**Kick-off: hand rehabilitation glove, right hand**

A consumer health brand wants us to make a powered glove under contract. It closes and opens the hand of a stroke patient who exercises at home, and is driven from a small table unit. Plan for 50,000 a year.

**The wearer**
- Joints lie 35 and 28 mm apart on the index, middle and ring fingers, 28 and 28 mm on the little finger, and 42 mm on the thumb.
- Fingers are up to 55 mm round, the thumb up to 65 mm.
- The patient puts the glove on with the other hand.

**What it must do**
- Curl each finger by at least 140 degrees in all and the thumb by 90, then bring them back straight.
- Close fully in about 6 s at the quickest setting.
- Hold a light cup of 0.3 kg, 60 g a digit.
- Never put more than 0.2 N m on a joint.
- Let a helper take any digit out of the exercise by hand, without tools.
- Free the hand within 2 s when the power fails or the user stops it.

**Supply and surroundings**
- 5 V from a USB-A adapter, 5 W at most, no battery. Nothing electrical on the hand.
- Take the 3.5 mm plug of the brand's companion glove.
- Table unit within 120 x 100 x 50 mm without its plugs; the setting readable from 2 m.
- At least 0.6 m between hand and unit. The whole set weighs 400 g.
- Used indoors, against skin, and wiped clean.

**The maker** is a plastics and rubber moulder with a sewing room. It cannot weld soft parts, and its sewing machines cannot reach cloth that already carries stiff pieces.

---

**What a finger asks for**

The heaviest case is a straight finger held level with 60 g at its tip. On the index, the tip is 83 mm from the knuckle and the load hangs some 20 mm below the back, so the lever is at most about 85 mm: 0.59 N x 85 mm = 0.050 N m. The drive must give that and stay under 0.2 N m. It must also push both ways, because a stroke hand often closes by itself and needs help to open.

Nothing electrical may sit on the hand, so the motor goes on the table. Cables in sheaths are the first candidate. At a lever of 14 mm, 180 degrees of curl takes 44 mm of cable. Five digits, two directions and a clutch for each digit make ten cables and five clutches, and all must run free when the power fails. Air needs one hose and one pump, a small tap takes a digit out, and an open vent frees the hand. I choose air.

**Bellows on a cloth back**

A bellows lies along the back of each digit, its axis 13 mm above the cloth. Collars tie it down every 14 mm. Pressure lengthens the folds, the cloth holds its length, and the digit curls. Suction straightens it.

The folds are 17 mm across and the necks 10.7 mm inside. On the mean diameter of 13.85 mm, 70 kPa pushes with 10.5 N. About the middle of the cloth that is 10.5 N x 14 mm = 0.15 N m. The tightest joint is the middle joint of a long finger, 70 degrees on two groups of folds. Each group opens 0.61 rad x 14 mm = 8.6 mm against an estimated 0.6 N/mm, which leaves (10.5 - 5.1) N x 14 mm = 0.076 N m. The tip load there needs 0.03 N m. The index knuckle keeps 0.084 N m at 60 degrees against its 0.050.

Blow moulding would be the usual way to make bellows, but a blown parison does not give 0.52 mm folds and accurately sized 1.2 mm necks together. I mould them in silicone of 80 Shore A on a core. The neck must stretch from 10.7 to 15.9 mm to strip over the core's ribs, about half, which silicone takes. One bellows for a whole finger would drag over 28 ribs at once. I make lengths of two, three and four groups instead, one for each joint. Three moulds then serve all 14 lengths, and the shortest is used ten times. The price is nine couplers and more joints that could leak.

With no welding, every neck end is pushed onto a barbed ABS spigot and squeezed by a closed ring round it. Between barb and ring 0.875 mm is left for a 1.2 mm wall, so the rubber is squeezed by about a quarter. The collars do this clamping as well as the tying down. At the root, an elbow pushes against a bracket on the cuff, and two lugs behind the bracket's wall take the pull of suction.

**Cloth first, stiff parts after**

The glove is 2 mm faced neoprene, cut on steel-rule dies; only pockets, bands and sleeve are formed to shape. Four backs in one panel would save seams. Separate lengths let one finger back and one fingertip back serve all four fingers, so only the knuckle pieces differ. Pockets hold the tips, and a band or sleeve holds each digit behind its pocket. Only straps cross the palm and the ball of the thumb. The cuff wraps round and closes on hook tape, which one hand should manage.

Collars cannot be sewn on afterwards. Each stands on a stud plate inside the glove, whose two studs pass through holes in the cloth and are cemented into the collar. With those under caps and brackets there are 38 such plates, and a mandrel carries them into the closed part of each digit. It is slow work, but it keeps all sewing ahead of the hard parts.

**One pump, two directions**

A second pump for suction would add 60 g. Two three-way solenoid valves weigh 30 g together and let one diaphragm pump do both: its outlet feeds one valve's common port, its inlet the other's. A normally open vent valve joins the glove to the room whenever current stops. A spring relief valve opens at 70 kPa.

Bellows, hose and tubes hold about 70 ml, and bending adds about 30 ml. Reaching 70 kPa from room pressure takes roughly 100 ml of free air, or 2.4 s at the pump's free flow of 2.5 l/min. If the flow falls evenly to nothing at 80 kPa, it takes 5.7 s, and 0.8 s more from full suction, so the vent valve must open before each closing stroke. 6 s is unproven.

While closing, pump, pressure valve, vent valve and board draw 0.5 + 0.22 + 0.06 + 0.15 = 0.93 A, or 4.7 W. A barrel plug invites the wrong adapter, so the board cuts off above 5.7 V.

The pump sets the unit's depth. Its 27 mm head lies 0.9 mm above the floor and 2.4 mm behind the board, in a case 41 mm deep. The shells are ABS, 2.1 mm thick, parted on the axis of hose and power ports so that these need no side holes. Foam round the motor, a cradle and one screwed clamp hold the pump, and the clamp's long arm also holds both solenoid valves. The face has one digit 30 mm high and three touch keys behind an unbroken lens, which wipes clean.

The curved inner silicone tubes are cut long to lie in wide bends. I estimate that they kink below a radius of 8.5 mm, or 9.5 mm under suction. The tightest, which sees only pressure, lies at about 9, and the relief tube, which sees both, at about 9.7. These margins are thin, so the kink radii must be measured before release, and the assembler must look at each one before the clamp goes on.

**On the wrist**

A hose of 4 mm bore runs to a manifold on the cuff, with one inlet and five outlets. Each outlet passes a quarter-turn valve in acetal with a silicone seal; the handle lies along the tube when open. Turned across, the valve cuts the digit off from the hose and opens it to the room through 1.4 mm holes. A plain shut-off valve would trap the air: forced straight, a bent index finger would press 18 ml at 70 kPa into about 11 ml. That is some 180 kPa, or 10.5 N x 180/70 x 14 mm = 0.38 N m, nearly twice the limit. At no angle does the plug close a digit off from both hose and room. The manifold sits on hook tape that should peel at about 5 N of lift on the hose. The hose plug holds in the unit by its O-ring with an estimated 8 N, against 2.3 N of air, and pulls out by hand.

**Building and mending**

The cloth is sewn complete. Each bellows is built on the bench from the elbow outward, tested for leaks, laid on its digit and cemented. Manifold and valves follow. A valve's plug, seal or barrel can be put in the wrong way round, so each finished glove is filled and its valves are shut in turn: the digit must go limp at once and the others stay full. The pump unit is built separately and closes with four screws under its stuck-on feet, so pump, valves and board can be changed once the feet are peeled off. A torn bellows cannot be changed without cutting cemented parts.

**Check against the brief**

- Joint spacing: met, 35/28, 28/28 and 42 mm. Other hand sizes need other cloth and bellows.
- Girth: met. Inside, 63 mm at a fingertip and 74 mm at the thumb, less about 2 mm for the stud plates.
- Curl: 180 degrees for three fingers, 160 for the little finger, 100 for the thumb by layout. To be tested, because any stretch in the cloth takes travel away.
- Opening: 50 kPa of suction pulls with 7.5 N, or 0.08 to 0.1 N m. A very stiff hand may not open fully. To be tested.
- Closing in 6 s: to be tested. There is no pressure sensor; the settings are stroke times.
- 60 g a digit: to be tested. By calculation 0.034 N m is left at the bent index knuckle for the finger's own weight and stiffness, and a stiff hand may need more.
- 0.2 N m limit: met closing, 0.15, but missed under suction. Suction and the folds' own spring put 0.18 on a fully bent joint; if a straight hand clenches, 70 ml of shut-in air grows to 100 ml, suction deepens to 65 kPa, and (9.8 + 5.1) N x 14 mm = 0.21 N m. A second relief valve must let air in just above 50 kPa of suction; the model lacks it. With the relief valve stuck, the pump's 80 kPa gives 0.17. Met too for a digit shut off while bent: open to the room, it keeps only the folds' spring, about 5.1 N x 14 mm = 0.07 N m. The three-way valves are to be tested for leaks.
- Taking a digit out by hand: met, by a quarter turn of its valve's 28 mm handle. The seal's drag is to be tested.
- Free within 2 s: to be tested for digits with open valves. Met by calculation for a digit whose valve is shut while it is bent: 18 ml at 70 kPa must let out about 13 ml of free air, and the valve's holes still pass some 80 ml/s at 10 kPa, so it is free in well under a second.
- Supply: not shown. The 4.7 W includes an estimate for the board, and at the 5.25 V that USB allows, the draw nears 5.1 W. The controller must throttle the pump to keep to 5 W; the pump's starting current is to be tested. No wire reaches the hand.
- Companion plug: met, a 3.5 mm socket behind a 9.5 mm hole.
- Unit size: met, 106 x 88 x 42.4 mm over outlet flange and feet.
- Readable from 2 m: the 30 mm digit is large enough; brightness through the smoked lens is to be tested.
- Reach: met, about 0.7 m of hose.
- Mass: missed. I estimate 440 g against 400. Before release either 40 g must come out or the buyer must accept 440 g, and I see no cheap way to take it out. Shells and pump come first.
- Putting on with one hand, and wiping clean: to be tested with patients. The glove cannot be machine-washed.
- Against skin: open. Neoprene, ABS stud plates and cement must pass skin contact tests to ISO 10993.
- 50,000 a year: not yet worked out. It takes 1.9 million stud plates, 1 million of them set by mandrel, and 500,000 of the shortest bellows, so cycle times and mould cavities must be settled.

The model does not yet have the second relief valve or any saving in mass: it still has the estimated 440 g.

The largest open risk is the bellows' fatigue life. I estimate 40 to 60% stretch in the folds at full bend, and only cycling will show how long they last.

design.py (build123d, millimetres) builds the pieces and their assembly, and ends with product, the parts list, where each made piece names the folder of its shop programs. Its other words: bodies: what moves as one, the first standing still; joins: how the copies of a body hold; joints: a tree, each at 0 in the pose drawn; stops: copies that meet at the end of a range; cables: drawn only; order: each copy with the way it comes from, and how far; show: about six seconds of the product at work; stands: false if it is held, hung or bolted down; mounted: what a wall, door or bench holds; beside: lies by the product; slings: cloth or cord fast to two bodies; yearly: how many are made in a year; spec: the ratings, loads, sizes and flows of such a product; drives: what moves each axis; tools: tool points with their payload. Part 1 of 3:

FILE: design.py
"""Pneumatic hand rehabilitation glove, right hand, with its table pump unit."""
import math

from build123d import *


DRAFT = 1  # degrees, on rigid mouldings; about half of it on ribs and in bores
GLUE_GAP = 0.2  # on a diameter
FIT = 0.25  # play between mouldings that go together by hand
LEAD_IN = 0.4
UP = (Align.CENTER, Align.CENTER, Align.MIN)
DOWN = (Align.CENTER, Align.CENTER, Align.MAX)


def pose(x, y, z, heading=0, pitch=0, roll=0):
    return Pos(x, y, z) * Rot(Z=heading) * Rot(Y=pitch) * Rot(X=roll)


def upright(x, y, z, heading=0, pitch=0, roll=0):
    """A frame whose Z looks at the user, turned from there."""
    return Pos(x, y, z) * Rot(X=90) * pose(0, 0, 0, heading, pitch, roll)


def point(frame, x=0, y=0, z=0):
    return (frame * Pos(x, y, z)).position


def way(frame, x=0, y=0, z=0):
    return (point(frame, x, y, z) - frame.position).normalized()


# ---------------------------------------------------------------- actuators
# X runs to the fingertip, Z away from the cloth; x = 0 is the middle of the first group of folds.
PITCH = 14  # from collar to collar
AXIS_H = 13  # the bellows' axis above the cloth
FOLDS, FOLD_D = 4, 17
FOLD_PITCH = 2
FOLD_WALL, CREST_WALL, NECK_WALL, NECK_BORE = 0.52, 0.55, 1.2, 10.7  # the bore stretches by half as it is stripped over the core's ribs
FOLD_R = 0.75  # outside a crest; crests and roots are half rounds
NECK_FLANK, NECK_GRIP = 0.25, 0.1  # from a fold's root up to the neck; collars, caps and rings are so much tighter than a neck
FOLDS_L, NECK_D = FOLDS * FOLD_PITCH, NECK_BORE + 2 * NECK_WALL
COLLAR_L, SEAT_D = PITCH - FOLDS_L, NECK_D - NECK_GRIP
# A spigot fills half a neck. Its barb and the seat round it squeeze the wall by a quarter, and the rubber behind the barb is trapped.
SPIGOT_L, SPIGOT_D, SPIGOT_RISE, SPIGOT_BORE, SPIGOT_STOP, SPIGOT_STOP_D = COLLAR_L / 2, NECK_BORE + NECK_GRIP / 2, 0.25, 8.5, 0.3, 12
SPIGOT_BARB = (1.1, 1.3, 1.6)  # where the barb rises, and where its crest starts and ends
RING_L, RING_D, TIP_PLUG_L, TIP_PLUG_WALL = 2.5, 15.4, 3.8, 1.6
COLLAR_FLATS, COLLAR_CORNER_R = 17, 4
FOOT_W, FOOT_H, FOOT_R, FOOT_FLOOR, FOOT_SLOT = 17, 5.2, 0.6, 2.1, (13, 2.7)
PLATE_L, PLATE_W, PLATE_T, PLATE_R, PLATE_SQUEEZE = 14, 6, 1.2, 2, 0.2  # stud plates, inside the glove
STUD_PITCH, STUD_D, STUD_HOLE_D = 8, 3.5, 3  # the hole is the cloth's, and stretches over the stud
CAP_W, CAP_BASE_L, CAP_SLOPE, CAP_WALL, CAP_EDGE_R = 17.4, 13.5, 13, 1.8, 0.8
CAP_NOTCH_X, CAP_NOTCH, CAP_NOTCH_DEEP = 5, (3, 13), 1
ELBOW_X, ELBOW_ANGLE, ELBOW_D = -7.5, 25, SPIGOT_STOP_D
ELBOW_BACK, ELBOW_BORE, SHANK_D, ROOT_BARB_L = 3, 4, 5, 6.5
BAYONET_D, BAYONET_W, BAYONET_L = 8, 1.8, 1.5  # two lugs on the shank, behind the bracket's wall
BRACKET_L, BRACKET_W, BRACKET_H, BRACKET_TOP_R = 20, 16.5, 23, 6
BRACKET_WALL, BRACKET_FRONT, BRACKET_DRAFT = 1.6, 2, 0.8
BRACKET_WINDOW_L, BRACKET_WINDOWS = 13.5, [(5.8, 7.6), (16.5, 6.4)]  # middle height, height

# ---------------------------------------------------------------- the glove as worn
CLOTH, HOOK_TAPE = 2, 1.5
HAND = upright(-89, 0, 229, 34, 10, 17)  # on the crest of the cuff, at the knuckles
KNUCKLES = upright(-88.5, -2, 229, 22, -3, 14)  # on the middle finger's back
THUMB = upright(-146, 9, 251, 62, 23, -56)
FINGERS = ["index", "middle", "ring", "little"]
DIGITS = FINGERS + ["thumb"]
PATTERN = {"index": (-11.5, 23.5, 18), "middle": (0, 0, 0), "ring": (-3.5, -25, -12), "little": (-11, -46.5, -30)}  # x, y, heading, laid flat
SEAMS = [(12, -2, 31), (20, -6.5, 33.5), (21, -10, 22)]  # between two fingers: angle of the crease, x at the cuff, x of the web
ELBOW_TURN = {"index": (48, -1), "middle": (53, 5), "ring": (35, 13), "little": (4, -12), "thumb": (-48, 6)}  # of the elbow, and of its bracket
# From the root on: how many groups of folds open over each of the wearer's joints, and its range
BENDS = {**{finger: {"knuckle": (3, 60), "middle joint": (2, 70), "end joint": (2, 50)} for finger in FINGERS[:3]},
         "little": {"knuckle": (2, 55), "middle joint": (2, 60), "end joint": (2, 45)},
         "thumb": {"knuckle": (4, 45), "end joint": (2, 55)}}
COLLARS = {digit: sum(count for count, _ in BENDS[digit].values()) - 1 for digit in DIGITS}
# Middle and end joints bend square to the cloth. A knuckle also gives sideways, so that the fingers close side by side
# and the thumb comes round to face them: the turn of its axis about X and Z
AXIS_TURN = {"index": (10, -19), "middle": (7, -14), "ring": (-3, 4), "little": (-12, 28), "thumb": (25, 35)}
FINGER_W, WEB_R, FLARE_L = 28, 2, 13
TIP_L, THUMB_TIP_L = 43, 37  # from the last seam
INDEX_EDGE = [(24, 14, 20), (12, 17.5, 20), (-15, 14, 2), (-3, 2, 12)]  # toward the thumb, and back along the cuff
LITTLE_EDGE = [(-8, 0, 15), (-13, -14, 2)]
POCKET_R, THUMB_R = 12, 14  # outside
POCKET_SIDE, BAND_SIDE = 6, 8  # straight under the back. Girths inside: fingertip 63, band 67, thumb 74
FLANGE_W, FLANGE_R = 4, 0.5  # pockets, bands and sleeve turn out so far under the back, and are sewn through there
TIP_W, THUMB_W = 2 * (POCKET_R + FLANGE_W), 2 * (THUMB_R + FLANGE_W)
SLEEVE_X = 36  # the sleeve starts at the thumb's web, so that knuckle and ball lie free
THUMB_EDGE = [(SLEEVE_X, THUMB_W / 2, 40), (14, FINGER_W / 2, 40), (-11, FINGER_W / 2, 2), (-2, 0, 14), (-5, -FINGER_W / 2, 2), (26, -FINGER_W / 2, 8), (SLEEVE_X, -THUMB_W / 2, 8)]
POCKET_L, THUMB_POCKET_L = 23, 15  # from the middle of the round end to the mouth
BAND_L, BAND_GAP, BAND_LEAN = 14, 0.5, 10  # a band leans back, so that a slit opens under the finger
CUFF_R, CUFF_ARCH, CUFF_FLAT = 47, 96, 2.5
CUFF_THUMB_R, CUFF_LITTLE_R = 18, 20
CUFF_REAR, CUFF_PALM, CUFF_INNER_END, CUFF_OUTER_END = -111, -62, -121, 134  # flat: X round the wrist from the crest, Y to the fingers
CUFF_OUTLINE = [(CUFF_INNER_END, CUFF_REAR, 8), (CUFF_OUTER_END, CUFF_REAR, 24), (CUFF_OUTER_END, CUFF_PALM, 24), (82, CUFF_PALM, 14), (60, -21, 20), (26, -4, 40),
                (0, 2, 40), (-28, -5, 14), (-45, -26, 14), (-62, -33, 16), (-80, CUFF_PALM, 14), (CUFF_INNER_END, CUFF_PALM, 8)]
PATCH_L, PATCH_W, PATCH_R = 24, 11, 2
CUFF_PATCHES = [(111, -94), (111, -79)]
STRAP_END, STRAP_SINK = 24, 0.3  # from the middle of a strap's hook patch, where its X starts; depth of the hooks in the loops
# Length, width at the end and at the waist, x of the waist, and rolls (x, skew, inside radius, angle)
STRAPS = {"web_strap": (71, 22, 15, 26, [(16, 7, 14, 23), (48, 3, 12, -104)]),
          "thumb_strap": (91, 20, 16, 46, [(26, 10, 14, -7), (64, -10, 14, 30)]),
          "index_strap": (151, 14, 9, 95, [(36, 20, 20, -30), (125, -3, 9, -166)]),
          "ring_strap": (145, 14, 9, 95, [(36, -38, 20, -41), (112, -12, 8, -172)])}
WEB_STRAP_AT = (-44, 40, 21)  # x on the hand, angle from the crest, heading
PALM_STRAP_X, PALM_STRAP_AT = -84, {"thumb_strap": (18, -19), "index_strap": (-3, -7), "ring_strap": (-19, -5)}  # y on the hand, heading
STITCH_IN, THREAD_D, ZIGZAG_STEP = 1.6, 0.6, 4
BINDING_W = 5  # from the edge of the cuff's flap to its row of stitches

# ---------------------------------------------------------------- valves, manifold and tubes
TUBE_D, TUBE_BORE = 6.5, 4
BARB_BORE, INLET_BORE, BARB_WALL, BARB_RISE, BARB_RAMP = 2.4, 2.6, 0.9, 0.3, 3  # for tube of 4 bore
BARREL_D, BARREL_TOP, BARREL_FOOT, VALVE_REACH = 10.5, 6.5, -7.8, 11
SEAT_TOP_D, SEAT_FOOT_D = 7.1, 6.8
VALVE_TURN, LUG_W, LUG_H = 90, 2.6, 2
VALVE_VENT = 1.4  # bore of the way from a shut digit to the room
HUB_H, HUB_RECESS_D, HANDLE_L, HANDLE_W, HANDLE_H, HANDLE_BLEND = 8, 6, 28, 4.4, 4.5, 5
PLUG_CORE_D, PLUG_LAND, LEG_W, LEG_GAP, BEAD, BEAD_H = 3.4, 0.9, 2.6, 4.4, 0.5, 1.8
GROOVE_D, GROOVE_FLATS, GROOVE_W = 5, 4.2, 5.8
SEAL_D, SEAL_BODY_D, SEAL_H, SEAL_RIB = 7.4, 6.3, 5.2, 1
VALVES = {"index": HAND * pose(-56, 12, 10, 20, 4, 10), "middle": HAND * pose(-60, -5, 11, 15, -9, 27), "ring": HAND * pose(-62, -24, 6, -5, -6, 34),
          "little": HAND * pose(-62, -38, -1, -7, 4, 70), "thumb": HAND * pose(-86, 51, -14, -1, 18, -78)}
TAG_T, TAG_D, TAG_REACH, TAG_BAND_W, TAG_WRAP, TAG_X = 0.3, 21, 24, 11, 300, -31
MANIFOLD_X, MANIFOLD_ROLL, PAD_SINK = -103, 16, 0.4
KEEL_R = CUFF_R + HOOK_TAPE - PAD_SINK
MANIFOLD = HAND * Pos(MANIFOLD_X, 0, -CUFF_R) * Rot(X=MANIFOLD_ROLL) * Pos(0, 0, KEEL_R)
MANIFOLD_HALF = [(-23.5, 33, 4), (-3, 37.5, 30), (19.5, 32, 7)]  # corners of one side: x, y, radius
MANIFOLD_NOSE = (24.5, 0, 40)
MANIFOLD_H, MANIFOLD_SPLIT, MANIFOLD_WALL, MANIFOLD_DRAFT, MANIFOLD_EDGE_R = 19, 8, 1.8, 3, 0.8
MANIFOLD_RIM, MANIFOLD_RECESS = 2.4, 0.4
MANIFOLD_SCREWS = [(7, -29), (7, 29)]
PAD_X, PAD_L, PAD_W, KEEL_W = 6, 28, 44, 46  # hook tape on the hollow of the base: it peels at a lift of 5 N on the hose
RAIL_X, RAIL_D, RAIL_BORE, RAIL_L, RAIL_REACH = -4, 9, 6, 52, 14
RAIL_PLUG_L, RAIL_FLANGE, RAIL_FLANGE_D, RAIL_PLUG_BORE = 2.5, 1.2, 7.4, 3.6
SADDLE_Y, RIB = 14, 1.2
TUBE_GRIP_D = 5.9  # the wall's holes grip the tubes, and take their pull off the barbs
FRONT_PORTS = {"index": 21, "middle": 7, "ring": -7, "little": -21}
THUMB_PORT, HOSE_PORT = 21, -21
THUMB_LOOP = [(-139, 9, 12), (-147, 25, 8.5), (-141, 44, 3)]  # on the hand
HOSE_RUN = [(-219, -22, 99), (-256, -52, 58), (-270, -120, 19), (-244, -200, 5), (-182, -235, 3.7), (-129, -190, 3.8), (-126, -100, 7), (-117, -28, 13), (-92, 7, 23)]

# ---------------------------------------------------------------- pump unit: X right, Y up, the face on z = 0
UNIT_W, UNIT_H, UNIT_D, UNIT_R = 105, 88, 41, 29
UNIT = upright(0, 0, UNIT_H / 2)
WALL, RIM, FRONT_EDGE_R, REAR_EDGE_R = 2.1, 2.2, 0.8, 6
LIP_H, LIP_T, PLAY = 1.5, 0.9, 0.1
LENS_T, STENCIL_T, LEDGE_T, DIFFUSER_T, MASK_H, BOARD_T = 1, 1, 1.8, 0.5, 4.5, 1.6
FACE_T = LENS_T + STENCIL_T
MASK_Z = -FACE_T - DIFFUSER_T
BOARD_TOP = MASK_Z - MASK_H
BOARD_Z = BOARD_TOP - BOARD_T
FLOOR_Z = WALL - UNIT_D
DIGIT_W, DIGIT_H, DIGIT_Y, SEGMENT_W, SEGMENT_GAP = 17, 30, 11, 2.8, 0.8
MARKS = {"mode A": (-20, 21, 3, 4), "mode B": (-20, -1, 3, 4), "running": (13, 18, 4, 2.4)}  # x, y, width, height
KEYS = {"mode": (-17, -16), "power": (0, -24), "plus": (17, -16)}
KEY_D, SYMBOL_D, STROKE, KEY_BRIDGE, ARROW = 12, 6.4, 1.1, 12, 2.6
MASK_SIZE, MASK_Y, MASK_R, KEY_WELL_D = (52, 62), -2, 4, 12.6
MASK_PEGS, PEG_D = [(-14, 24), (22, -28)], 2
SPRING_D, SPRING_WIRE, SPRING_FREE, SPRING_COILS = 9, 0.4, 7, 3
BOARD_OUTLINE = [(-29, -36, 2), (29, -36, 2), (29, -22, 2), (49.5, -22, 6), (49.5, 22, 6), (29, 22, 2), (29, 36, 2), (-29, 36, 2), (-29, 21, 2), (-37, 21, 2), (-37, -21, 2), (-29, -21, 2)]
BOARD_SCREWS, BOARD_HOLE_D = [(-32, -16), (-32, 16), (40, -18), (40, 18)], 2.5
CASE_SCREWS = [(x, y) for x in (-36, 36) for y in (-27.5, 27.5)]
SMALL_SCREW, BIG_SCREW = (2.2, 6, 4.2, 1.8), (2.9, 9.5, 5.5, 2.4)  # thread, length, head across, head height
PILOT, BOSS, SCREW_PLAY, WELL_PLAY, WELL_WALL = 0.8, 2.2, 0.3, 0.8, 1.4  # pilot and boss as shares of the thread
FOOT_D, FOOT_T, FOOT_SINK = 10, 2, 0.6
VENTS, VENT_SIZE = [(x, 30) for x in (-24, -20, -16, -12, -8)] + [(x, -28) for x in (-24, -20, -16, -12, -8)], (1.6, 10)
PORT_Y, MIRROR_Y = -8, 7
JACK_W, JACK_H, JACK_L, JACK_BLOCK, JACK_FRONT, JACK_AXIS = 9, 11, 14.5, 3.5, 13.7, 6.5  # DC barrel socket 5.5 x 2.1
JACK_MOUTH, JACK_DEEP, JACK_PIN, JACK_TAB = 6.4, 9.5, 2, (2.4, 0.4, 3.5)
JACK_TABS = [(0, 0, 0), (0, -6, 0), (4.7, -3, 90)]  # centre pin, sleeve, switch
PHONE_BODY, PHONE_NOSE, PHONE_BORE, PHONE_TAG = (6.1, 12.1, 5), (5, 2), 3.6, (0.3, 1.2, 2.5)  # 3.5 mm jack socket
PHONE_TAGS = [(2.3, 3.2), (2.3, 10.2), (-2.3, 11.3)]
SOCKET_FACE_X, POWER_HOLE_D, MIRROR_HOLE_D = 50, 10.5, 9.5
SPLIT_Z = BOARD_Z - JACK_AXIS  # the shells part on the axis of the ports
PLUG_BARREL_D, PLUG_GRIP_D, PLUG_GRIP_L, PLUG_TAIL_D, PLUG_TAIL_L, PLUG_RIBS, LEAD_D = 5.5, 9.5, 17, 6, 11, 3, 3.2
LEAD_RUN = [((103, 14, 45), (2, 0, 1)), ((125, 11, 54), (1, -0.2, 0)), ((137, 1, 41), (0.1, -0.5, -1)), ((138, -16, 17), (0, -0.9, -1)), ((139, -70, LEAD_D / 2), (0.03, -1, 0)), ((144, -160, LEAD_D / 2), (0.08, -1, 0))]
WIRE_D, WIRE_LOOP_Y, WIRE_LOOP_R, WIRE_LOOP_Z = 1.1, 6.5, 3.8, -19.3
BUZZER_AT, BUZZER_PITCH, BUZZER_HOLE_D = (-14, -28), 7.6, 1  # behind the board, over the lower vents
USB_SHELL, USB_GRIP, USB_TAIL = (12, 12, 4.5), (20, 16, 8), (6, 8)  # USB-A
PH_BODY, PH_WALL, PH_PITCH, PH_PIN, PH_PROUD, PH_TIGHT = (5.9, 4.5, 6), 0.5, 2, (0.5, 3.4), 2, 0.04  # JST PH, two poles
LEAD_SOCKETS = {"suction valve": (-20, 32.5), "pressure valve": (-11.5, 32.5), "pump": (-3, 32.5), "vent valve": (16, -32.5)}
# Pump
PUMP_X, PUMP_Y, PUMP_D, PUMP_HEAD_L, MOTOR_D, MOTOR_L = 16, -19, 27, 24, 24.4, 31
PUMP_PORT_X, PUMP_PORT_L, MOTOR_TAG, MOTOR_TAG_Y = 4.5, 7, (2, 0.4, 3), 8
FOAM_T, FOAM_W, FOAM_WRAP, FOAM_SQUEEZE = 2, 26, 340, 0.6
PUMP_Z = FLOOR_Z + MOTOR_D / 2 + FOAM_T + 2 * PLAY
MOTOR_Y = PUMP_Y + PUMP_HEAD_L + MOTOR_L / 2
CRADLE_R, CRADLE_YS, CRADLE_SIDE, CRADLE_T = MOTOR_D / 2 + FOAM_T - FOAM_SQUEEZE, (10, 26), 2, 1.4
STOP_GAP, STOP_L, STOP_H, STOP_X = 0.5, 5.4, 8, 6  # ribs at both ends of the pump
SOLENOID_X, SOLENOID_Y = {"pressure valve": -12, "suction valve": -28.5}, -2
COIL_SIZE, COIL_FRAME, HEAD_L, HEAD_D, SOLENOID_PORT_L, ROOM_PORT = (15, 20, 13), 1, 8, 11, 5, (3, 4)
SOLENOID_Z, POCKET_H = FLOOR_Z + COIL_SIZE[2] / 2, 3
SIDE_PORT_TOP = 9.5
CLAMP_Y, CLAMP_W, CLAMP_T, CLAMP_ARCH_T, CLAMP_Z = 14, 10, 2, 1.5, FLOOR_Z + COIL_SIZE[2]
CLAMP_SCREWS = [(x, CLAMP_Y) for x in (-39.5, -1.7, 34)]
RELIEF_AT, RELIEF_D, RELIEF_L, RELIEF_BARB_L = (-45.8, -3), 8, 12, 6
VENT_VALVE_AT, VENT_VALVE_TURN, VENT_VALVE_SIZE, VENT_POCKET_H = (15, -29.5), 30, (15, 10, 10), 2
# The inner tubes are long enough to lie in wide bends; cut shorter, they kink
PUMP_TUBES = {"pressure valve": (-1, [(2, -36.5, -16.5), (-3.5, -32, -12.5), (-5.5, -18.5, -11.5), (-5.5, -14.5, -11.5)]),
              "suction valve": (1, [(-1, -36, -25), (-6.5, -26.5, -23), (-7.5, -20, -19), (-9.5, -14.5, -15)])}  # side of the pump, and way
OUTLET_TUBE_RUN = [(-23.5, -34, -14), (-23, -30.5, -12), (-23, -21.5, -11.5)]
TIP_GAP = 0.5  # between two barbs in one tube
INNER_TUBE_D, INNER_TUBE_BORE, SMALL_BARB_BORE, TEE_REACH, TEE_HUB = 5, 3, 1.6, 7.5, 5
OUTLET_D, OUTLET_FLANGE_D, OUTLET_FLANGE_T, OUTLET_L, OUTLET_INNER_L = 9, 11, 1, 8, 6
OUTLET_BORE, OUTLET_DEEP, STEM_L, STEM_FLANGE_D, HOSE_BARB_L = 6.5, 7.5, 7, 8.5, 8  # the hose's push-in coupling
O_RING, O_GROOVE_D, O_GROOVE_W, O_GROOVE_X = (4, 1.5), 4.2, 2.1, -4.3  # O-ring 4 x 1.5, squeezed 23 %


# ================================================================ shapes that several pieces use
def outline(corners):
    """A polygon from corners (x, y) or (x, y, radius)."""
    with BuildSketch() as shape:
        with BuildLine():
            Polyline(*[c[:2] for c in corners], close=True)
        make_face()
        for x, y, *radius in corners:
            if radius:
                fillet(shape.vertices().sort_by_distance((x, y, 0))[0], radius[0])
    face = shape.face()
    return face if face.normal_at().Z > 0 else -face


def rounded(w, h, r):
    return [(x * w / 2, y * h / 2, r) for x, y in ((-1, -1), (1, -1), (1, 1), (-1, 1))]


def drafted(face, height, draft=DRAFT):
    """A level face raised, or lowered, with draft."""
    raised = Solid.extrude_taper(face if face.normal_at().Z > 0 else -face, (0, 0, abs(height)), draft)
    return raised if height > 0 else raised.mirror(Plane.XY.offset(face.center().Z))


def turned(profile, plane=Plane.XY):
    """A solid of revolution about the plane's X from a profile (x, radius)."""
    with BuildPart() as part:
        revolve(plane * outline(profile), Axis(plane.origin, plane.x_dir))
    return part.part


def along(origin, direction):
    """A plane whose X runs in that direction."""
    return Plane(origin, x_dir=direction, z_dir=Plane(origin, z_dir=direction).x_dir)


def barb(start, end, bore):
    """Profile of a hose barb from its root to its tip."""
    r = bore / 2 + BARB_WALL
    return [(start, r + 0.1), (end - BARB_RAMP - BARB_RISE, r + 0.1), (end - BARB_RAMP, r + BARB_RISE), (end, r)]


def nipple(origin, direction, length, bore):
    return turned([(0, 0), *barb(0, length, bore), (length, 0)], along(origin, direction))


def bore(origin, direction, length, d, start=0, draft=DRAFT / 2):
    """A core pin that widens a little toward its root."""
    flare = (length - start) * math.tan(math.radians(draft))
    return turned([(start, 0), (start, d / 2 - flare), (length, d / 2), (length, 0)], along(origin, direction))


def post(x, y, z, height, d, grows=-1):
    """A drafted cylinder, d across at z, that narrows (or grows) along its height, which may be negative."""
    top = d / 2 + grows * abs(height) * math.tan(math.radians(DRAFT))
    return turned([(0, 0), (0, d / 2), (abs(height), top), (abs(height), 0)], along((x, y, z), (0, 0, height)))


def sector(radius, start, angle):
    return outline([(0, 0), *[(2 * radius * math.cos(a), 2 * radius * math.sin(a)) for a in (math.radians(start + angle * k / 4) for k in range(5))]])


def roll_length(roll, t):
    return math.radians(abs(roll[3])) * (roll[2] + t / 2)


def roll_move(roll, t, share=1):
    """Where the flat goes at that share of a roll (x of its middle, skew, inside radius, angle; positive is up)."""
    x, skew, radius, angle = roll
    line, arc, centre = Pos(x, 0, 0) * Rot(Z=skew), roll_length(roll, t), t + radius if angle > 0 else -radius
    return line * Pos(-arc / 2, 0, centre) * Rot(Y=-angle * share) * Pos(arc / 2 - share * arc, 0, -centre) * line.inverse()


def after(rolls, t):
    """Where the flat lies beyond these rolls."""
    return math.prod((roll_move(roll, t) for roll in rolls), start=Location())


def crest(rolls, k, t):
    """Stands a draped piece with the outside of the middle of its roll k at the origin, the flat's Y along X."""
    return Rot(Z=-90) * Pos(0, 0, -t) * (after(rolls[:k], t) * roll_move(rolls[k], t, 0.5)).inverse()


def lying(rolls, t, x):
    """Where the flat lies at x, if its rolls are square to it."""
    return math.prod((roll_move(roll, t, min(1, max(0, 0.5 + (x - roll[0]) / roll_length(roll, t)))) for roll in rolls), start=Location())


def unrolled(rolls, t, spot):
    """The place on the flat of a spot on the draped piece."""
    flat = Vector()
    for _ in range(8):
        flat = point(lying(rolls, t, flat.X).inverse(), *spot)
    return round(flat.X, 1), round(flat.Y, 1)


def draped(corners, t, rolls=(), holes=()):
    """A flat cut-out with its holes for studs, taken round its rolls one after another along X."""
    flat = rest = outline(corners)
    zones = []
    for k, roll in enumerate(rolls):
        line, arc, place = Pos(roll[0], 0, 0) * Rot(Z=roll[1]), roll_length(roll, t), after(rolls[:k], t)
        zones.append(place * Solid.extrude(rest.split(Plane(line * Pos(-arc / 2, 0, 0) * Rot(Y=90)), Keep.BOTTOM), (0, 0, t)))
        rest = rest.split(Plane(line * Pos(arc / 2, 0, 0) * Rot(Y=90)), Keep.TOP)
        steps, sections = max(6, round(abs(roll[3]) / 8), round(arc / 2.5)), []
        for share in (i / steps for i in range(steps + 1)):
            across = flat.intersect(line * Edge.make_line(((share - 0.5) * arc, -500), ((share - 0.5) * arc, 500)))
            a, b = sorted((Vector(v) for v in across.vertices()), key=lambda v: v.Y)
            sections.append(place * roll_move(roll, t, share) * Wire.make_polygon([a, b, b + Vector(0, 0, t), a + Vector(0, 0, t)]))
        zones.append(Solid.make_loft(sections))
    zones.append(after(rolls, t) * Solid.extrude(rest, (0, 0, t)))
    with BuildPart() as cloth:
        for zone in zones:
            add(zone)
        for x, y in holes:
            with Locations(lying(rolls, t, x) * Pos(x, y, t / 2)):
                Cylinder(STUD_HOLE_D / 2, 2 * t, mode=Mode.SUBTRACT)
    return cloth.part


def two_arcs(a, ta, b, tb):
    """The smooth way from a, heading ta, to b, heading tb."""
    v, t, k = b - a, ta + tb, 2 * (1 - ta.dot(tb))
    if v.get_angle(ta) < 0.1 and k < 1e-6:
        return [Edge.make_line(a, b)]
    reach = v.dot(v) / (v.dot(t) + math.sqrt(v.dot(t) ** 2 + k * v.dot(v)))
    joint = (a + b + (ta - tb) * reach) / 2
    return [Edge.make_tangent_arc(a, ta, joint), Edge.make_tangent_arc(b, -tb, joint)]


def tube_path(start, end, through):
    (a, from_a, straight_a), (b, from_b, straight_b) = start, end
    stops = [a + from_a * straight_a, *map(Vector, through), b + from_b * straight_b]
    headings = [from_a, *[((q - p) / (q - p).length ** 2 + (r - q) / (r - q).length ** 2).normalized() for p, q, r in zip(stops, stops[1:], stops[2:])], -from_b]
    bends = [edge for k in range(len(stops) - 1) for edge in two_arcs(stops[k], headings[k], stops[k + 1], headings[k + 1])]
    return Wire([Edge.make_line(a, stops[0]), *bends, Edge.make_line(stops[-1], b)])


def tube(start, end, through=(), d=TUBE_D, inside=TUBE_BORE):
    """A soft tube. start and end are (point, way into the tube, straight length on the barb)."""
    path = tube_path(start, end, through)
    with BuildPart() as part:
        with BuildSketch(Plane(start[0], z_dir=start[1])):
            Circle(d / 2)
            Circle(inside / 2, mode=Mode.SUBTRACT)
        sweep(path=path)
    return part.part


def port(frame, at, direction, straight):
    return point(frame, *at), way(frame, *direction), straight


# ================================================================ frames of the digits
def laid(finger):
    x, y, heading = PATTERN[finger]
    return pose(x, y, 0, heading)


def seam(k):
    """The seam between finger k and the next, on the flat pattern."""
    x, y, heading = ((a + b) / 2 for a, b in zip(PATTERN[FINGERS[k]], PATTERN[FINGERS[k + 1]]))
    return pose(x, y, 0, heading)


def crease(k):
    return seam(k) * Rot(X=SEAMS[k][0]) * seam(k).inverse()


FRAME = {"index": KNUCKLES * crease(0).inverse() * laid("index"), "middle": KNUCKLES, "ring": KNUCKLES * crease(1) * laid("ring"),
         "little": KNUCKLES * crease(1) * crease(2) * laid("little"), "thumb": THUMB}
ELBOW = {d: FRAME[d] * Pos(ELBOW_X, 0, AXIS_H) * Rot(X=ELBOW_TURN[d][0]) * Rot(Y=ELBOW_ANGLE) * Pos(-ELBOW_BACK, 0, 0) for d in DIGITS}
BRACKET = {d: ELBOW[d] * Rot(X=ELBOW_TURN[d][1] - ELBOW_TURN[d][0]) * Pos(0, 0, -AXIS_H) for d in DIGITS}


def collar_x(k):
    return (k + 0.5) * PITCH


def groups(digit, joint):
    """The groups of folds that share a joint's bend."""
    counts = [count for count, _ in BENDS[digit].values()]
    n = list(BENDS[digit]).index(joint)
    return range(sum(counts[:n]), sum(counts[:n + 1]))


def joint_x(digit, joint):
    return (groups(digit, joint)[0] + groups(digit, joint)[-1]) / 2 * PITCH


def seam_x(digit, joint):
    """Where the length of cloth for that joint starts: under its first folds, midway between two rows of studs."""
    return groups(digit, joint)[0] * PITCH


def tip_x(digit):
    """The middle of a digit's round end."""
    return seam_x(digit, "end joint") + (THUMB_TIP_L - THUMB_W / 2 if digit == "thumb" else TIP_L - TIP_W / 2)


# Stud plates: across the digit under each collar, lengthwise under cap and bracket
COLLAR_PLATE, CAP_PLATE, BRACKET_PLATE = Rot(Z=90), Pos(CAP_BASE_L / 2, 0, 0), Pos(-BRACKET_L / 2, 0, 0)


def clip_at(digit, k):
    """The collar in front of group k, on its digit; the cap comes after the last group."""
    return Pos(collar_x(k) - (COLLAR_L / 2 if k == COLLARS[digit] else 0), 0, 0)


def plate_at(digit, k):
    return clip_at(digit, k) * (CAP_PLATE if k == COLLARS[digit] else COLLAR_PLATE)


def studs(plate):
    return [tuple(point(plate, side * STUD_PITCH / 2))[:2] for side in (-1, 1)]


# ================================================================ actuators
def bellows_room(count, wall=0):
    """The room inside the skin of a length of bellows or, less a wall, the core that it is moulded on."""
    neck, crest, root = NECK_BORE / 2 + FOLD_WALL - wall, FOLD_R - wall, FOLD_PITCH / 2 - FOLD_R + wall
    low, high = neck + root, FOLD_D / 2 - FOLD_R - (CREST_WALL - wall if wall else 0)
    start, end = SPIGOT_STOP - PITCH / 2, collar_x(count - 1) - SPIGOT_STOP
    with BuildPart() as room:
        with BuildSketch():
            add(outline([(start, 0), (start, neck), (end, neck), (end, 0)]))
            for x in (k * PITCH + (n + 0.5) * FOLD_PITCH - FOLDS_L / 2 for k in range(count) for n in range(FOLDS)):
                with BuildLine():
                    RadiusArc((x - FOLD_PITCH / 2, neck), (x - crest, low), -root)
                    Line((x - crest, low), (x - crest, high))
                    ThreePointArc((x - crest, high), (x, high + crest), (x + crest, high))
                    Line((x + crest, high), (x + crest, low))
                    RadiusArc((x + crest, low), (x + FOLD_PITCH / 2, neck), -root)
                    Line((x + FOLD_PITCH / 2, neck), (x - FOLD_PITCH / 2, neck))
                make_face()
        revolve(axis=Axis.X)
    return room.part


LENGTHS = {"knuckle": 3, "thumb": 4, "middle": 2}  # groups of folds; the shortest also serves all end joints


def make_bellows(kind):
    """Groups of thin, round-bottomed folds, with a thick neck between them for each collar, and half a neck at each end."""
    count, foot, skin = LENGTHS[kind], COLLAR_L / 2 - NECK_FLANK, NECK_BORE / 2 + FOLD_WALL
    with BuildPart() as bellows:
        add(bellows_room(count))
        for k in range(-1, count):
            rear = [(SPIGOT_STOP, 0), (SPIGOT_STOP, NECK_D / 2)] if k < 0 else [(-foot, 0), (-foot, skin), (NECK_FLANK - foot, NECK_D / 2)]
            front = [(-SPIGOT_STOP, NECK_D / 2), (-SPIGOT_STOP, 0)] if k == count - 1 else [(foot - NECK_FLANK, NECK_D / 2), (foot, skin), (foot, 0)]
            add(turned([(collar_x(k) + x, r) for x, r in rear + front]))
        add(bellows_room(count, FOLD_WALL), mode=Mode.SUBTRACT)
    return bellows.part


def spigot(side=1, start=0):
    """Profile of a barbed spigot, from its shoulder to its tip."""
    r, (rise, crest, ramp) = SPIGOT_D / 2, SPIGOT_BARB
    return [(start + side * x, radius) for x, radius in ((SPIGOT_STOP, r), (rise, r), (crest, r + SPIGOT_RISE), (ramp, r + SPIGOT_RISE), (SPIGOT_L, r - SPIGOT_RISE))]


def coupler_bore():
    return bore((0, 0, 0), (1, 0, 0), SPIGOT_L, SPIGOT_BORE, start=-SPIGOT_L)


def make_coupler():
    """Two spigots back to back; the collar that is pushed over it clamps both necks."""
    with BuildPart() as coupler:
        add(turned([(-SPIGOT_L, 0), *spigot(-1)[::-1], (-SPIGOT_STOP, SPIGOT_STOP_D / 2), (SPIGOT_STOP, SPIGOT_STOP_D / 2), *spigot(), (SPIGOT_L, 0)]))
        add(coupler_bore(), mode=Mode.SUBTRACT)
    return coupler.part


def socket_radius(depth):
    """In the tip cap, so far from its rear face."""
    return SEAT_D / 2 - (depth - LEAD_IN) * math.tan(math.radians(0.6 * DRAFT))


def tip_plug_bore():
    return bore((0, 0, 0), (-1, 0, 0), SPIGOT_L, SPIGOT_BORE, start=TIP_PLUG_WALL - TIP_PLUG_L)


def make_tip_plug():
    """Shuts the last neck; its head is cemented in the tip cap."""
    rear, front = (socket_radius(SPIGOT_L + x) - GLUE_GAP / 2 for x in (-SPIGOT_STOP, TIP_PLUG_L))
    with BuildPart() as plug:
        add(turned([(-SPIGOT_L, 0), *spigot(-1)[::-1], (-SPIGOT_STOP, rear), (TIP_PLUG_L - LEAD_IN, front), (TIP_PLUG_L, front - LEAD_IN), (TIP_PLUG_L + 0.1, 0)]))
        add(tip_plug_bore(), mode=Mode.SUBTRACT)
    return plug.part


def neck_seat(length):
    """The bore that grips a neck, with a lead-in at each end."""
    r, end = SEAT_D / 2, length / 2
    return turned([(-end, 0), (-end, r + LEAD_IN), (LEAD_IN - end, r), (end - LEAD_IN, r), (end, r + LEAD_IN), (end, 0)])


def make_root_ring():
    """Clamps the first neck on the inlet elbow."""
    with BuildPart() as ring:
        add(turned([(-RING_L / 2, 0), (-RING_L / 2, RING_D / 2), (RING_L / 2, RING_D / 2), (RING_L / 2, 0)]))
        add(neck_seat(RING_L), mode=Mode.SUBTRACT)
    return ring.part


def make_stud_plate():
    """Lies inside the glove. Its studs go through the cloth and are cemented in a collar, cap or bracket, which stands on z = 0."""
    top = PLATE_SQUEEZE - CLOTH
    with BuildPart() as plate:
        with BuildSketch(Plane.XY.offset(top)):
            RectangleRounded(PLATE_L, PLATE_W, PLATE_R)
        extrude(amount=-PLATE_T)
        fillet(plate.faces().sort_by(Axis.Z)[0].edges(), PLATE_T / 2)
        add([post(x, y, top, FOOT_FLOOR - top, STUD_D) for x, y in studs(Location())])
        chamfer(plate.edges().group_by(Axis.Z)[-1], LEAD_IN)
    return plate.part


def stud_holes(plate):
    with BuildPart() as holes:
        with Locations(*studs(plate)):
            Cylinder(STUD_D / 2, FOOT_FLOOR + FIT, align=UP)
    return holes.part


def foot_slot(length):
    """Hollows a foot, and narrows from its mouth at x = 0."""
    with BuildPart() as slot:
        with BuildSketch(Plane.YZ):
            with Locations((0, FOOT_FLOOR + FOOT_SLOT[1] / 2)):
                SlotOverall(*FOOT_SLOT)
        extrude(amount=length, taper=DRAFT)
    return slot.part


def make_collar():
    """A closed, faceted ring on a foot, straight toward the thumb and waisted on the other side; it ties a neck of the bellows to the cloth."""
    half, side = COLLAR_FLATS / 2, COLLAR_FLATS / 2 * math.tan(math.pi / 8)
    waist = side + FOOT_H - (AXIS_H - half)
    crown = [(half, AXIS_H + side, COLLAR_CORNER_R), (side, AXIS_H + half, COLLAR_CORNER_R)]
    waisted = [(FOOT_W / 2, 0, FOOT_R), (FOOT_W / 2, FOOT_H, FOOT_R), (waist + 1.6, FOOT_H), (waist + 2, FOOT_H + 2), (half, AXIS_H - side, COLLAR_CORNER_R), *crown]
    with BuildPart() as collar:
        extrude(Plane.YZ * outline([(FOOT_W / 2, 0, FOOT_R), *crown] + [(-y, *rest) for y, *rest in waisted[::-1]]), COLLAR_L / 2, taper=DRAFT)
        add(Pos(COLLAR_L / 2, 0, 0) * Rot(Z=180) * foot_slot(COLLAR_L / 2), mode=Mode.SUBTRACT)
        mirror(about=Plane.YZ)
        add([Pos(0, 0, AXIS_H) * neck_seat(COLLAR_L), stud_holes(COLLAR_PLATE)], mode=Mode.SUBTRACT)
    return collar.part


def cap_face(inset):
    return Plane(Pos(CAP_BASE_L - inset, 0, 0) * Rot(Y=90 - CAP_SLOPE))


def cap_hollows():
    """The socket for the last neck and its plug, and the slot in the foot."""
    r = SEAT_D / 2
    with BuildPart() as hollows:
        add(Pos(0, 0, AXIS_H) * turned([(0, 0), (0, r + LEAD_IN), (LEAD_IN, r), (CAP_BASE_L, socket_radius(CAP_BASE_L)), (CAP_BASE_L, 0)]))
        add(foot_slot(CAP_BASE_L))
        split(bisect_by=cap_face(CAP_WALL), keep=Keep.BOTTOM)
    return hollows.part


def cap_notch():
    with BuildPart() as notch:
        with BuildSketch(Plane.XZ.offset(CAP_W / 2 - CAP_NOTCH_DEEP)):
            with Locations((CAP_NOTCH_X, AXIS_H)):
                RectangleRounded(*CAP_NOTCH, 0.6)
        extrude(amount=CAP_W, taper=-DRAFT)
    return notch.part


def make_tip_cap():
    """Closed all round; from its rear face, on x = 0, it clamps the last neck on the tip plug, and so takes both push and pull."""
    with BuildPart() as cap:
        with BuildSketch(Plane.YZ) as profile:
            with BuildLine():
                Polyline((-CAP_W / 2, AXIS_H), (-CAP_W / 2, 0), (CAP_W / 2, 0), (CAP_W / 2, AXIS_H))
                ThreePointArc((CAP_W / 2, AXIS_H), (0, AXIS_H + CAP_W / 2), (-CAP_W / 2, AXIS_H))
            make_face()
            fillet(profile.vertices().group_by(Axis.Y)[0], CAP_EDGE_R + 0.4)
        extrude(amount=CAP_BASE_L + 1, taper=DRAFT)
        split(bisect_by=cap_face(0), keep=Keep.BOTTOM)
        fillet(cap.faces().filter_by(cap_face(0)).edges(), CAP_EDGE_R)
        add([cap_hollows(), cap_notch(), stud_holes(CAP_PLATE)], mode=Mode.SUBTRACT)
    return cap.part


ELBOW_FRONT = Pos(ELBOW_BACK, 0, 0) * Rot(Y=-ELBOW_ANGLE)
BAYONET_X = BRACKET_FRONT + PLAY
SHANK_L = BAYONET_X + BAYONET_L


def elbow_bores():
    return [bore((0, 0, 0), (1, 0, 0), ELBOW_D, ELBOW_BORE, start=1), bore((1, 0, 0), (-1, 0, 0), 1 + SHANK_L + ROOT_BARB_L, BARB_BORE)]


def make_inlet_elbow():
    """Its spigot is clamped in the first neck. Its back takes the push against the bracket's wall, and two lugs behind the wall take the pull."""
    neck = collar_x(-1) - ELBOW_X
    with BuildPart() as lugs:
        with BuildSketch(Plane.YZ.offset(-BAYONET_X)):
            Circle(BAYONET_D / 2)
            Rectangle(BAYONET_W, BAYONET_D + 1, mode=Mode.INTERSECT)
        extrude(amount=-BAYONET_L)
    with BuildPart() as elbow:
        add(turned([(-ELBOW_D, 0), (-ELBOW_D, ELBOW_D / 2), (neck + SPIGOT_STOP, ELBOW_D / 2), *spigot(start=neck), (neck + SPIGOT_L + 0.2, 0)], Plane(ELBOW_FRONT)))
        add(turned([(0, 0), (0, BAYONET_D / 2), (0.2, ELBOW_D), (ELBOW_D, ELBOW_D), (ELBOW_D, 0)]), mode=Mode.INTERSECT)
        add(turned([(0, 0), (0, SHANK_D / 2), (SHANK_L, SHANK_D / 2), *barb(SHANK_L, SHANK_L + ROOT_BARB_L, BARB_BORE), (SHANK_L + ROOT_BARB_L, 0)], along((0, 0, 0), (-1, 0, 0))))
        add(lugs.part)
        add(elbow_bores(), mode=Mode.SUBTRACT)
    return elbow.part


def bracket_section(inset):
    w, low, high = BRACKET_W / 2 - inset, inset, BRACKET_H - inset
    return outline([(-w, low, 2 - inset), (w, low, 2 - inset), (w, high, BRACKET_TOP_R - inset), (-w, high, BRACKET_TOP_R - inset)])


def bracket_windows(side):
    with BuildPart() as windows:
        with BuildSketch(Plane.XZ.offset(-side * BRACKET_W / 4)):
            for z, height in BRACKET_WINDOWS:
                with Locations((-BRACKET_L / 2, z)):
                    RectangleRounded(BRACKET_WINDOW_L, height, 0.6)
        extrude(amount=-side * BRACKET_W / 2, taper=-DRAFT)
    return windows.part


def shank_seat():
    """A keyhole. Its slots lie across the bracket, 36 degrees or more from where the lugs stand on any digit."""
    r = (SHANK_D + FIT) / 2
    with BuildPart() as seat:
        add(turned([(0, 0), (0, r + LEAD_IN), (LEAD_IN, r), (BRACKET_FRONT, r), (BRACKET_FRONT, 0)], along((0, 0, AXIS_H), (-1, 0, 0))))
        with BuildSketch(Plane.YZ):
            with Locations((0, AXIS_H)):
                Rectangle(BAYONET_D + FIT, BAYONET_W + FIT)
        extrude(amount=-BRACKET_FRONT)
    return seat.part


def make_root_bracket():
    """The hood that anchors a bellows to the cuff, and covers the barb for its tube."""
    with BuildPart() as bracket:
        extrude(Plane.YZ * bracket_section(0), -BRACKET_L, taper=BRACKET_DRAFT)
        extrude(Plane.YZ.offset(-BRACKET_FRONT) * bracket_section(BRACKET_WALL), BRACKET_FRONT - BRACKET_L, taper=-BRACKET_DRAFT, mode=Mode.SUBTRACT)
        add([shank_seat(), bracket_windows(1), bracket_windows(-1), stud_holes(BRACKET_PLATE)], mode=Mode.SUBTRACT)
    return bracket.part


# ================================================================ cloth
def seam_ends(finger, n):
    """Where seam n meets the cuff and the web, on that finger's cloth."""
    return [point(laid(finger).inverse() * seam(n), x) for x in SEAMS[n][1:]]


def knuckle_outline(finger):
    """The back of one finger from the cuff to beyond its knuckle, with half of the web on each side."""
    k, w, front = FINGERS.index(finger), FINGER_W / 2, seam_x(finger, "middle joint")

    def seam_side(n, side):
        rear, web = seam_ends(finger, n)
        return [(web.X + 0.2, side * w, min(WEB_R, 0.8 * (abs(web.Y) - w))), (web.X, web.Y), (rear.X, rear.Y)]

    thumb_side = seam_side(k - 1, 1) if k else INDEX_EDGE
    little_side = seam_side(k, -1)[::-1] if k < 3 else LITTLE_EDGE
    return [(front, -w), (front, w), *thumb_side, *little_side]


def both_sides(side):
    return [(x, -y, *r) for x, y, *r in side] + side[::-1]


def tip_outline(length, width):
    return both_sides([(0, width / 2), (length, width / 2, width / 2 - 0.1)])


def cuff_rolls():
    turn, arch = 180 - CUFF_ARCH / 2, (0, 0, CUFF_R - CLOTH, -CUFF_ARCH)

    def side(way_round, radius):
        roll = (0, 0, radius - CLOTH, -turn)
        return (way_round * (roll_length(arch, CLOTH) / 2 + CUFF_FLAT + roll_length(roll, CLOTH) / 2), *roll[1:])

    return [side(-1, CUFF_THUMB_R), arch, side(1, CUFF_LITTLE_R)]


def tag_cut():
    roll = (0, 0, TUBE_D / 2, -TAG_WRAP)
    arc, r, w = roll_length(roll, TAG_T), TAG_D / 2, TAG_BAND_W / 2
    neck = math.sqrt(r * r - w * w)
    start, span = math.asin(w / r), 2 * math.pi - 2 * math.asin(w / r)
    corner = r / math.cos(span / 8)
    disc = [(-TAG_REACH + corner * math.cos(a), corner * math.sin(a), r - 0.1) for a in (start + span * k / 8 for k in (1, 3, 5, 7))]
    return [(arc + 0.6, -w), (arc + 0.6, w), (neck - TAG_REACH, w), *disc, (neck - TAG_REACH, -w)], TAG_T, [(arc / 2, *roll[1:])]


def foam_cut():
    roll = (0, 0, MOTOR_D / 2, -FOAM_WRAP)
    s, w = roll_length(roll, FOAM_T) / 2 + 1, FOAM_W / 2
    return [(-s, -w), (s, -w), (s, w), (-s, w)], FOAM_T, [roll]


def strap_cut(length, end_w, waist_w, waist_x, rolls):
    return both_sides([(-STRAP_END, end_w / 2, end_w / 2 - 1), (waist_x, waist_w / 2, 60), (length, waist_w / 2)]), CLOTH, rolls


def pad_cut():
    roll = (0, 0, KEEL_R - HOOK_TAPE, -math.floor(math.degrees(PAD_W / KEEL_R)))
    return rounded(PAD_W, PAD_L, 0.1), HOOK_TAPE, [roll]


def back_holes(digit, joint):
    start = seam_x(digit, joint)
    return [(x - start, y) for k in groups(digit, joint) for x, y in studs(plate_at(digit, k))]


CUFF = HAND * crest(cuff_rolls(), 1, CLOTH)
CUFF_HOLES = [unrolled(cuff_rolls(), CLOTH, point(CUFF.inverse() * BRACKET[d], x, y, -CLOTH / 2)) for d in DIGITS for x, y in studs(BRACKET_PLATE)]

# What the steel-rule dies cut: outline, thickness, the rolls that the piece takes in its place, and holes.
CUTS = {**{f"{finger}_knuckle": (knuckle_outline(finger), CLOTH, [], back_holes(finger, "knuckle")) for finger in FINGERS},
        "finger_back": (both_sides([(0, FINGER_W / 2), (FLARE_L, TIP_W / 2, 40), (2 * PITCH, TIP_W / 2)]), CLOTH, [], back_holes("middle", "middle joint")),
        "fingertip_back": (tip_outline(TIP_L, TIP_W), CLOTH, [], back_holes("middle", "end joint")),
        "thumb_back": ([*both_sides([(seam_x("thumb", "end joint"), THUMB_W / 2)]), *THUMB_EDGE], CLOTH, [], back_holes("thumb", "knuckle")),
        "thumb_tip_back": (tip_outline(THUMB_TIP_L, THUMB_W), CLOTH, [], back_holes("thumb", "end joint")),
        "cuff": (CUFF_OUTLINE, CLOTH, cuff_rolls(), CUFF_HOLES),
        **{name: strap_cut(*sizes) for name, sizes in STRAPS.items()},
        "hook_patch": (rounded(PATCH_L, PATCH_W, PATCH_R), HOOK_TAPE, []),
        "manifold_pad": pad_cut(),
        "valve_tag": tag_cut(),
        "pump_foam": foam_cut(),
        "lens": (rounded(UNIT_W - 2 * (RIM + FIT), UNIT_H - 2 * (RIM + FIT), UNIT_R - RIM - FIT), LENS_T, []),
        "diffuser": (rounded(*MASK_SIZE, MASK_R), DIFFUSER_T, [])}


def make_index_knuckle():
    return draped(*CUTS["index_knuckle"])


def make_middle_knuckle():
    return draped(*CUTS["middle_knuckle"])


def make_ring_knuckle():
    return draped(*CUTS["ring_knuckle"])


def make_little_knuckle():
    return draped(*CUTS["little_knuckle"])


def make_finger_back():
    return draped(*CUTS["finger_back"])


def make_fingertip_back():
    return draped(*CUTS["fingertip_back"])


def make_thumb_back():
    return draped(*CUTS["thumb_back"])


def make_thumb_tip_back():
    return draped(*CUTS["thumb_tip_back"])


def make_cuff():
    return draped(*CUTS["cuff"])


def make_web_strap():
    return draped(*CUTS["web_strap"])


def make_thumb_strap():
    return draped(*CUTS["thumb_strap"])


def make_index_strap():
    return draped(*CUTS["index_strap"])


def make_ring_strap():
    return draped(*CUTS["ring_strap"])


def make_hook_patch():
    return draped(*CUTS["hook_patch"])


def make_manifold_pad():
    return draped(*CUTS["manifold_pad"])


def make_valve_tag():
    return draped(*CUTS["valve_tag"])


def make_pump_foam():
    return draped(*CUTS["pump_foam"])


def arch(radius, ledge, floor, reach, fold_r, edge_r=0):
    """Half the section of a finger, pad up, that stands on a ledge."""
    with BuildSketch() as half:
        with BuildLine():
            Polyline((0, radius), (0, floor), (reach, floor), (reach, ledge), (radius, ledge), (radius, 0))
            RadiusArc((radius, 0), (0, radius), -radius)
        make_face()
        for y, r in ((radius, fold_r), (reach, edge_r)):
            if r:
                fillet(half.vertices().sort_by_distance((y, ledge, 0))[0], r)
    return Plane.YZ * half.face()


def finger_form(half, length, tip=False):
    """It runs back from x = 0, and a tip is round about the origin."""
    with BuildPart() as form:
        extrude(half, length, dir=(-1, 0, 0))
        mirror(about=Plane.XZ)
        if tip:
            revolve(half, Axis.Z, -180)
    return form.part


def pocket_form(radius, length):
    return finger_form(arch(radius - CLOTH, -POCKET_SIDE, -POCKET_SIDE - 2 * CLOTH, radius + FLANGE_W - CLOTH, FLANGE_R + CLOTH), length, tip=True)


def pocket(radius, length):
    with BuildPart() as cloth:
        add(finger_form(arch(radius, CLOTH - POCKET_SIDE, -POCKET_SIDE, radius + FLANGE_W, FLANGE_R, CLOTH - 0.2), length, tip=True))
        add(pocket_form(radius, length + 1), mode=Mode.SUBTRACT)
    return cloth.part


def band_form(radius, side, length):
    return Pos(radius, 0, 0) * finger_form(arch(radius - CLOTH, -side, -side - 2 * CLOTH, 2 * radius, FLANGE_R + CLOTH), length + 3 * radius)


def band(radius, side, length):
    """It goes under a digit, from one edge of its back to the other; its flanges end on x = 0."""
    with BuildPart() as cloth:
        add(finger_form(arch(radius, CLOTH - side, -side, radius + FLANGE_W, FLANGE_R), length + radius))
        add(band_form(radius, side, length), mode=Mode.SUBTRACT)
        for x, keep in ((0, Keep.BOTTOM), (-length, Keep.TOP)):
            split(bisect_by=Plane(Pos(x, 0, -side) * Rot(Y=90 - BAND_LEAN)), keep=keep)
    return cloth.part


BANDS = {"finger_band": (POCKET_R, BAND_SIDE, BAND_L), "thumb_sleeve": (THUMB_R, POCKET_SIDE, tip_x("thumb") - THUMB_POCKET_L - BAND_GAP - SLEEVE_X)}


def make_finger_band():
    return band(*BANDS["finger_band"])


def make_thumb_sleeve():
    return band(*BANDS["thumb_sleeve"])


def make_finger_pocket():
    return pocket(POCKET_R, POCKET_L)


def make_thumb_pocket():
    return pocket(THUMB_R, THUMB_POCKET_L)


# ================================================================ finger valves
def seat_radius(z):
    return SEAT_FOOT_D / 2 + (SEAT_TOP_D - SEAT_FOOT_D) / 2 * (z - BARREL_FOOT) / (BARREL_TOP - BARREL_FOOT)


def make_valve_barrel():
    """The tube runs along X, to the digit at +X; the plug's two lugs turn a quarter turn in the notches of the rim. The hole toward +Y leads to the room."""
    mouth = BARREL_TOP - LUG_H
    with BuildPart() as barrel:
        add([post(0, 0, 0, BARREL_TOP, BARREL_D), post(0, 0, 0, BARREL_FOOT, BARREL_D)])
        for side in (-1, 1):
            add(nipple((0, 0, 0), (side, 0, 0), VALVE_REACH, BARB_BORE))
            add(bore((0, 0, 0), (side, 0, 0), VALVE_REACH, BARB_BORE), mode=Mode.SUBTRACT)
        add(bore((0, 0, 0), (0, 1, 0), BARREL_D / 2 + 1, VALVE_VENT), mode=Mode.SUBTRACT)
        add(turned([(BARREL_FOOT, 0), (BARREL_FOOT, SEAT_FOOT_D / 2), (mouth - 1, seat_radius(mouth - 1)), (mouth, SEAL_D / 2 + PLAY),
                    (BARREL_TOP, SEAL_D / 2 + 2 * PLAY), (BARREL_TOP, 0)], along((0, 0, 0), (0, 0, 1))), mode=Mode.SUBTRACT)
        with BuildSketch(Plane.XY.offset(mouth)):
            add([sector(BARREL_D, start, VALVE_TURN) for start in (-90, 90)])
            for turn in (0, VALVE_TURN):
                Rectangle(LUG_W, 2 * BARREL_D, rotation=turn)
        extrude(amount=LUG_H, mode=Mode.SUBTRACT)
    return barrel.part


def cross_hole():
    """Through plug and seal. Its branch meets the digit's port when the valve is shut, and one end then meets the hole to the room."""
    return bore((0, 0, 0), (1, 0, 0), BARREL_D / 2, BARB_BORE, start=-BARREL_D / 2) + bore((0, 0, 0), (0, -1, 0), BARREL_D / 2, VALVE_VENT)


def hub_recess():
    return post(0, 0, BARREL_TOP + HUB_H, 1.5 - HUB_H, HUB_RECESS_D) + post(0, 0, BARREL_TOP + 2, GROOVE_W / 2 + PLUG_LAND - BARREL_TOP - 2, PLUG_CORE_D)


def groove_section():
    """Two flats make the seal turn with the plug."""
    with BuildSketch() as waist:
        Circle(GROOVE_D / 2)
        Rectangle(GROOVE_D + 1, GROOVE_FLATS, mode=Mode.INTERSECT)
    return waist.sketch


def make_valve_plug():
    """Open with the handle along the tube; it turns free of the seat, on its seal, and two legs snap under the barrel."""
    hub, head, hub_r = BARREL_TOP + PLAY, BARREL_TOP + HUB_H, BARREL_D / 2 - 0.2
    ledge, tail, groove = BARREL_FOOT - PLAY, BARREL_FOOT - PLAY - BEAD_H, GROOVE_W / 2
    low, high, catch = (SEAT_FOOT_D - FIT) / 2, seat_radius(groove) - FIT / 2, SEAT_FOOT_D / 2 + BEAD
    with BuildPart() as lugs:
        with Locations((0, 0, hub)):
            Cylinder(hub_r, LUG_H, align=DOWN)
        Box(LUG_W, BARREL_D, hub, align=UP, mode=Mode.INTERSECT)
    with BuildPart() as legs:
        add(turned([(tail, 0), (tail, low), (ledge - LEAD_IN, catch), (ledge, catch), (ledge, low), (-groove, low), (-groove, 0)], along((0, 0, 0), (0, 0, 1))))
        with BuildSketch(Plane.XY.offset(tail)):
            Circle(BARREL_D)
            with Locations(*[(side * (LEG_GAP + BARREL_D) / 2, 0) for side in (-1, 1)]):
                Rectangle(BARREL_D, LEG_W, mode=Mode.SUBTRACT)
        extrude(amount=-groove - PLUG_LAND - tail, mode=Mode.SUBTRACT)
    with BuildPart() as plug:
        with BuildSketch(Plane.XY.offset(head - HANDLE_H)) as handle:
            SlotOverall(HANDLE_L, HANDLE_W)
            Circle(hub_r - 0.2)
            fillet(handle.vertices().filter_by(lambda v: abs(v.X) < hub_r and abs(v.Y) > 1), HANDLE_BLEND)
        extrude(amount=HANDLE_H - 0.5)
        fillet(plug.edges().filter_by(Plane.XY), 1.2)
        add(turned([(groove, 0), (groove, high), (hub, high), (hub, hub_r), (head, hub_r, 1), (head, 0)], along((0, 0, 0), (0, 0, 1))))
        extrude(groove_section(), groove, both=True)
        add([lugs.part, legs.part])
        add([hub_recess(), cross_hole()], mode=Mode.SUBTRACT)
    return plug.part


def make_valve_seal():
    """A greased sleeve whose ribs frame four fields, three open and one blind; squeezed by a fifth, it also keeps the plug set."""
    with BuildPart() as seal:
        Cylinder(SEAL_D / 2, SEAL_H)
        with BuildSketch():
            Circle(SEAL_D)
            Circle(SEAL_BODY_D / 2, mode=Mode.SUBTRACT)
            for turn in (-45, 45):
                Rectangle(3 * SEAL_D, SEAL_RIB, rotation=turn, mode=Mode.SUBTRACT)
        extrude(amount=SEAL_H / 2 - SEAL_RIB, both=True, mode=Mode.SUBTRACT)
        extrude(groove_section(), SEAL_H, both=True, mode=Mode.SUBTRACT)
        add(cross_hole(), mode=Mode.SUBTRACT)
    return seal.part


# ================================================================ manifold: X to the fingers, the tubes' axes on z = 0
MANIFOLD_AXIS = MANIFOLD * Pos(0, 0, MANIFOLD_SPLIT)
RAIL_PORTS = [(y, 1, BARB_BORE) for y in FRONT_PORTS.values()] + [(THUMB_PORT, -1, BARB_BORE), (HOSE_PORT, -1, INLET_BORE)]


def shield(inset=0):
    corners = [(x, -y, r) for x, y, r in MANIFOLD_HALF] + [MANIFOLD_NOSE] + MANIFOLD_HALF[::-1]
    return Face(outline(corners).outer_wire().offset_2d(-inset)) if inset else outline(corners)


def tube_notches():
    with BuildPart() as notches:
        for y, side, _ in RAIL_PORTS:
            add(turned([(RAIL_REACH, 0), (RAIL_REACH, TUBE_GRIP_D / 2), (40, TUBE_GRIP_D / 2), (40, 0)], along((RAIL_X, y, 0), (side, 0, 0))))
    return notches.part


def keel_sag(y):
    return KEEL_R - math.sqrt(KEEL_R ** 2 - y ** 2)


def manifold_body(height, inset=0):
    """From the parting to that height; downward, its middle straddles the cuff."""
    side = math.copysign(1, height)
    with BuildPart() as body:
        add(drafted(shield(inset), height - side * inset, MANIFOLD_DRAFT))
        if not inset:
            fillet(body.faces().sort_by(Axis((0, 0, 0), (0, 0, side)))[-1].edges(), MANIFOLD_EDGE_R)
        if side < 0:
            low = height - keel_sag(KEEL_W / 2)
            add(drafted(shield(inset), low, MANIFOLD_DRAFT) & drafted(outline(rounded(4 * KEEL_W, KEEL_W + 1 - 2 * inset, 1)), low, MANIFOLD_DRAFT))
            with Locations((0, 0, height - KEEL_R)):
                Cylinder(KEEL_R + inset, 4 * KEEL_W, rotation=(0, 90, 0), mode=Mode.SUBTRACT)
    return body.part
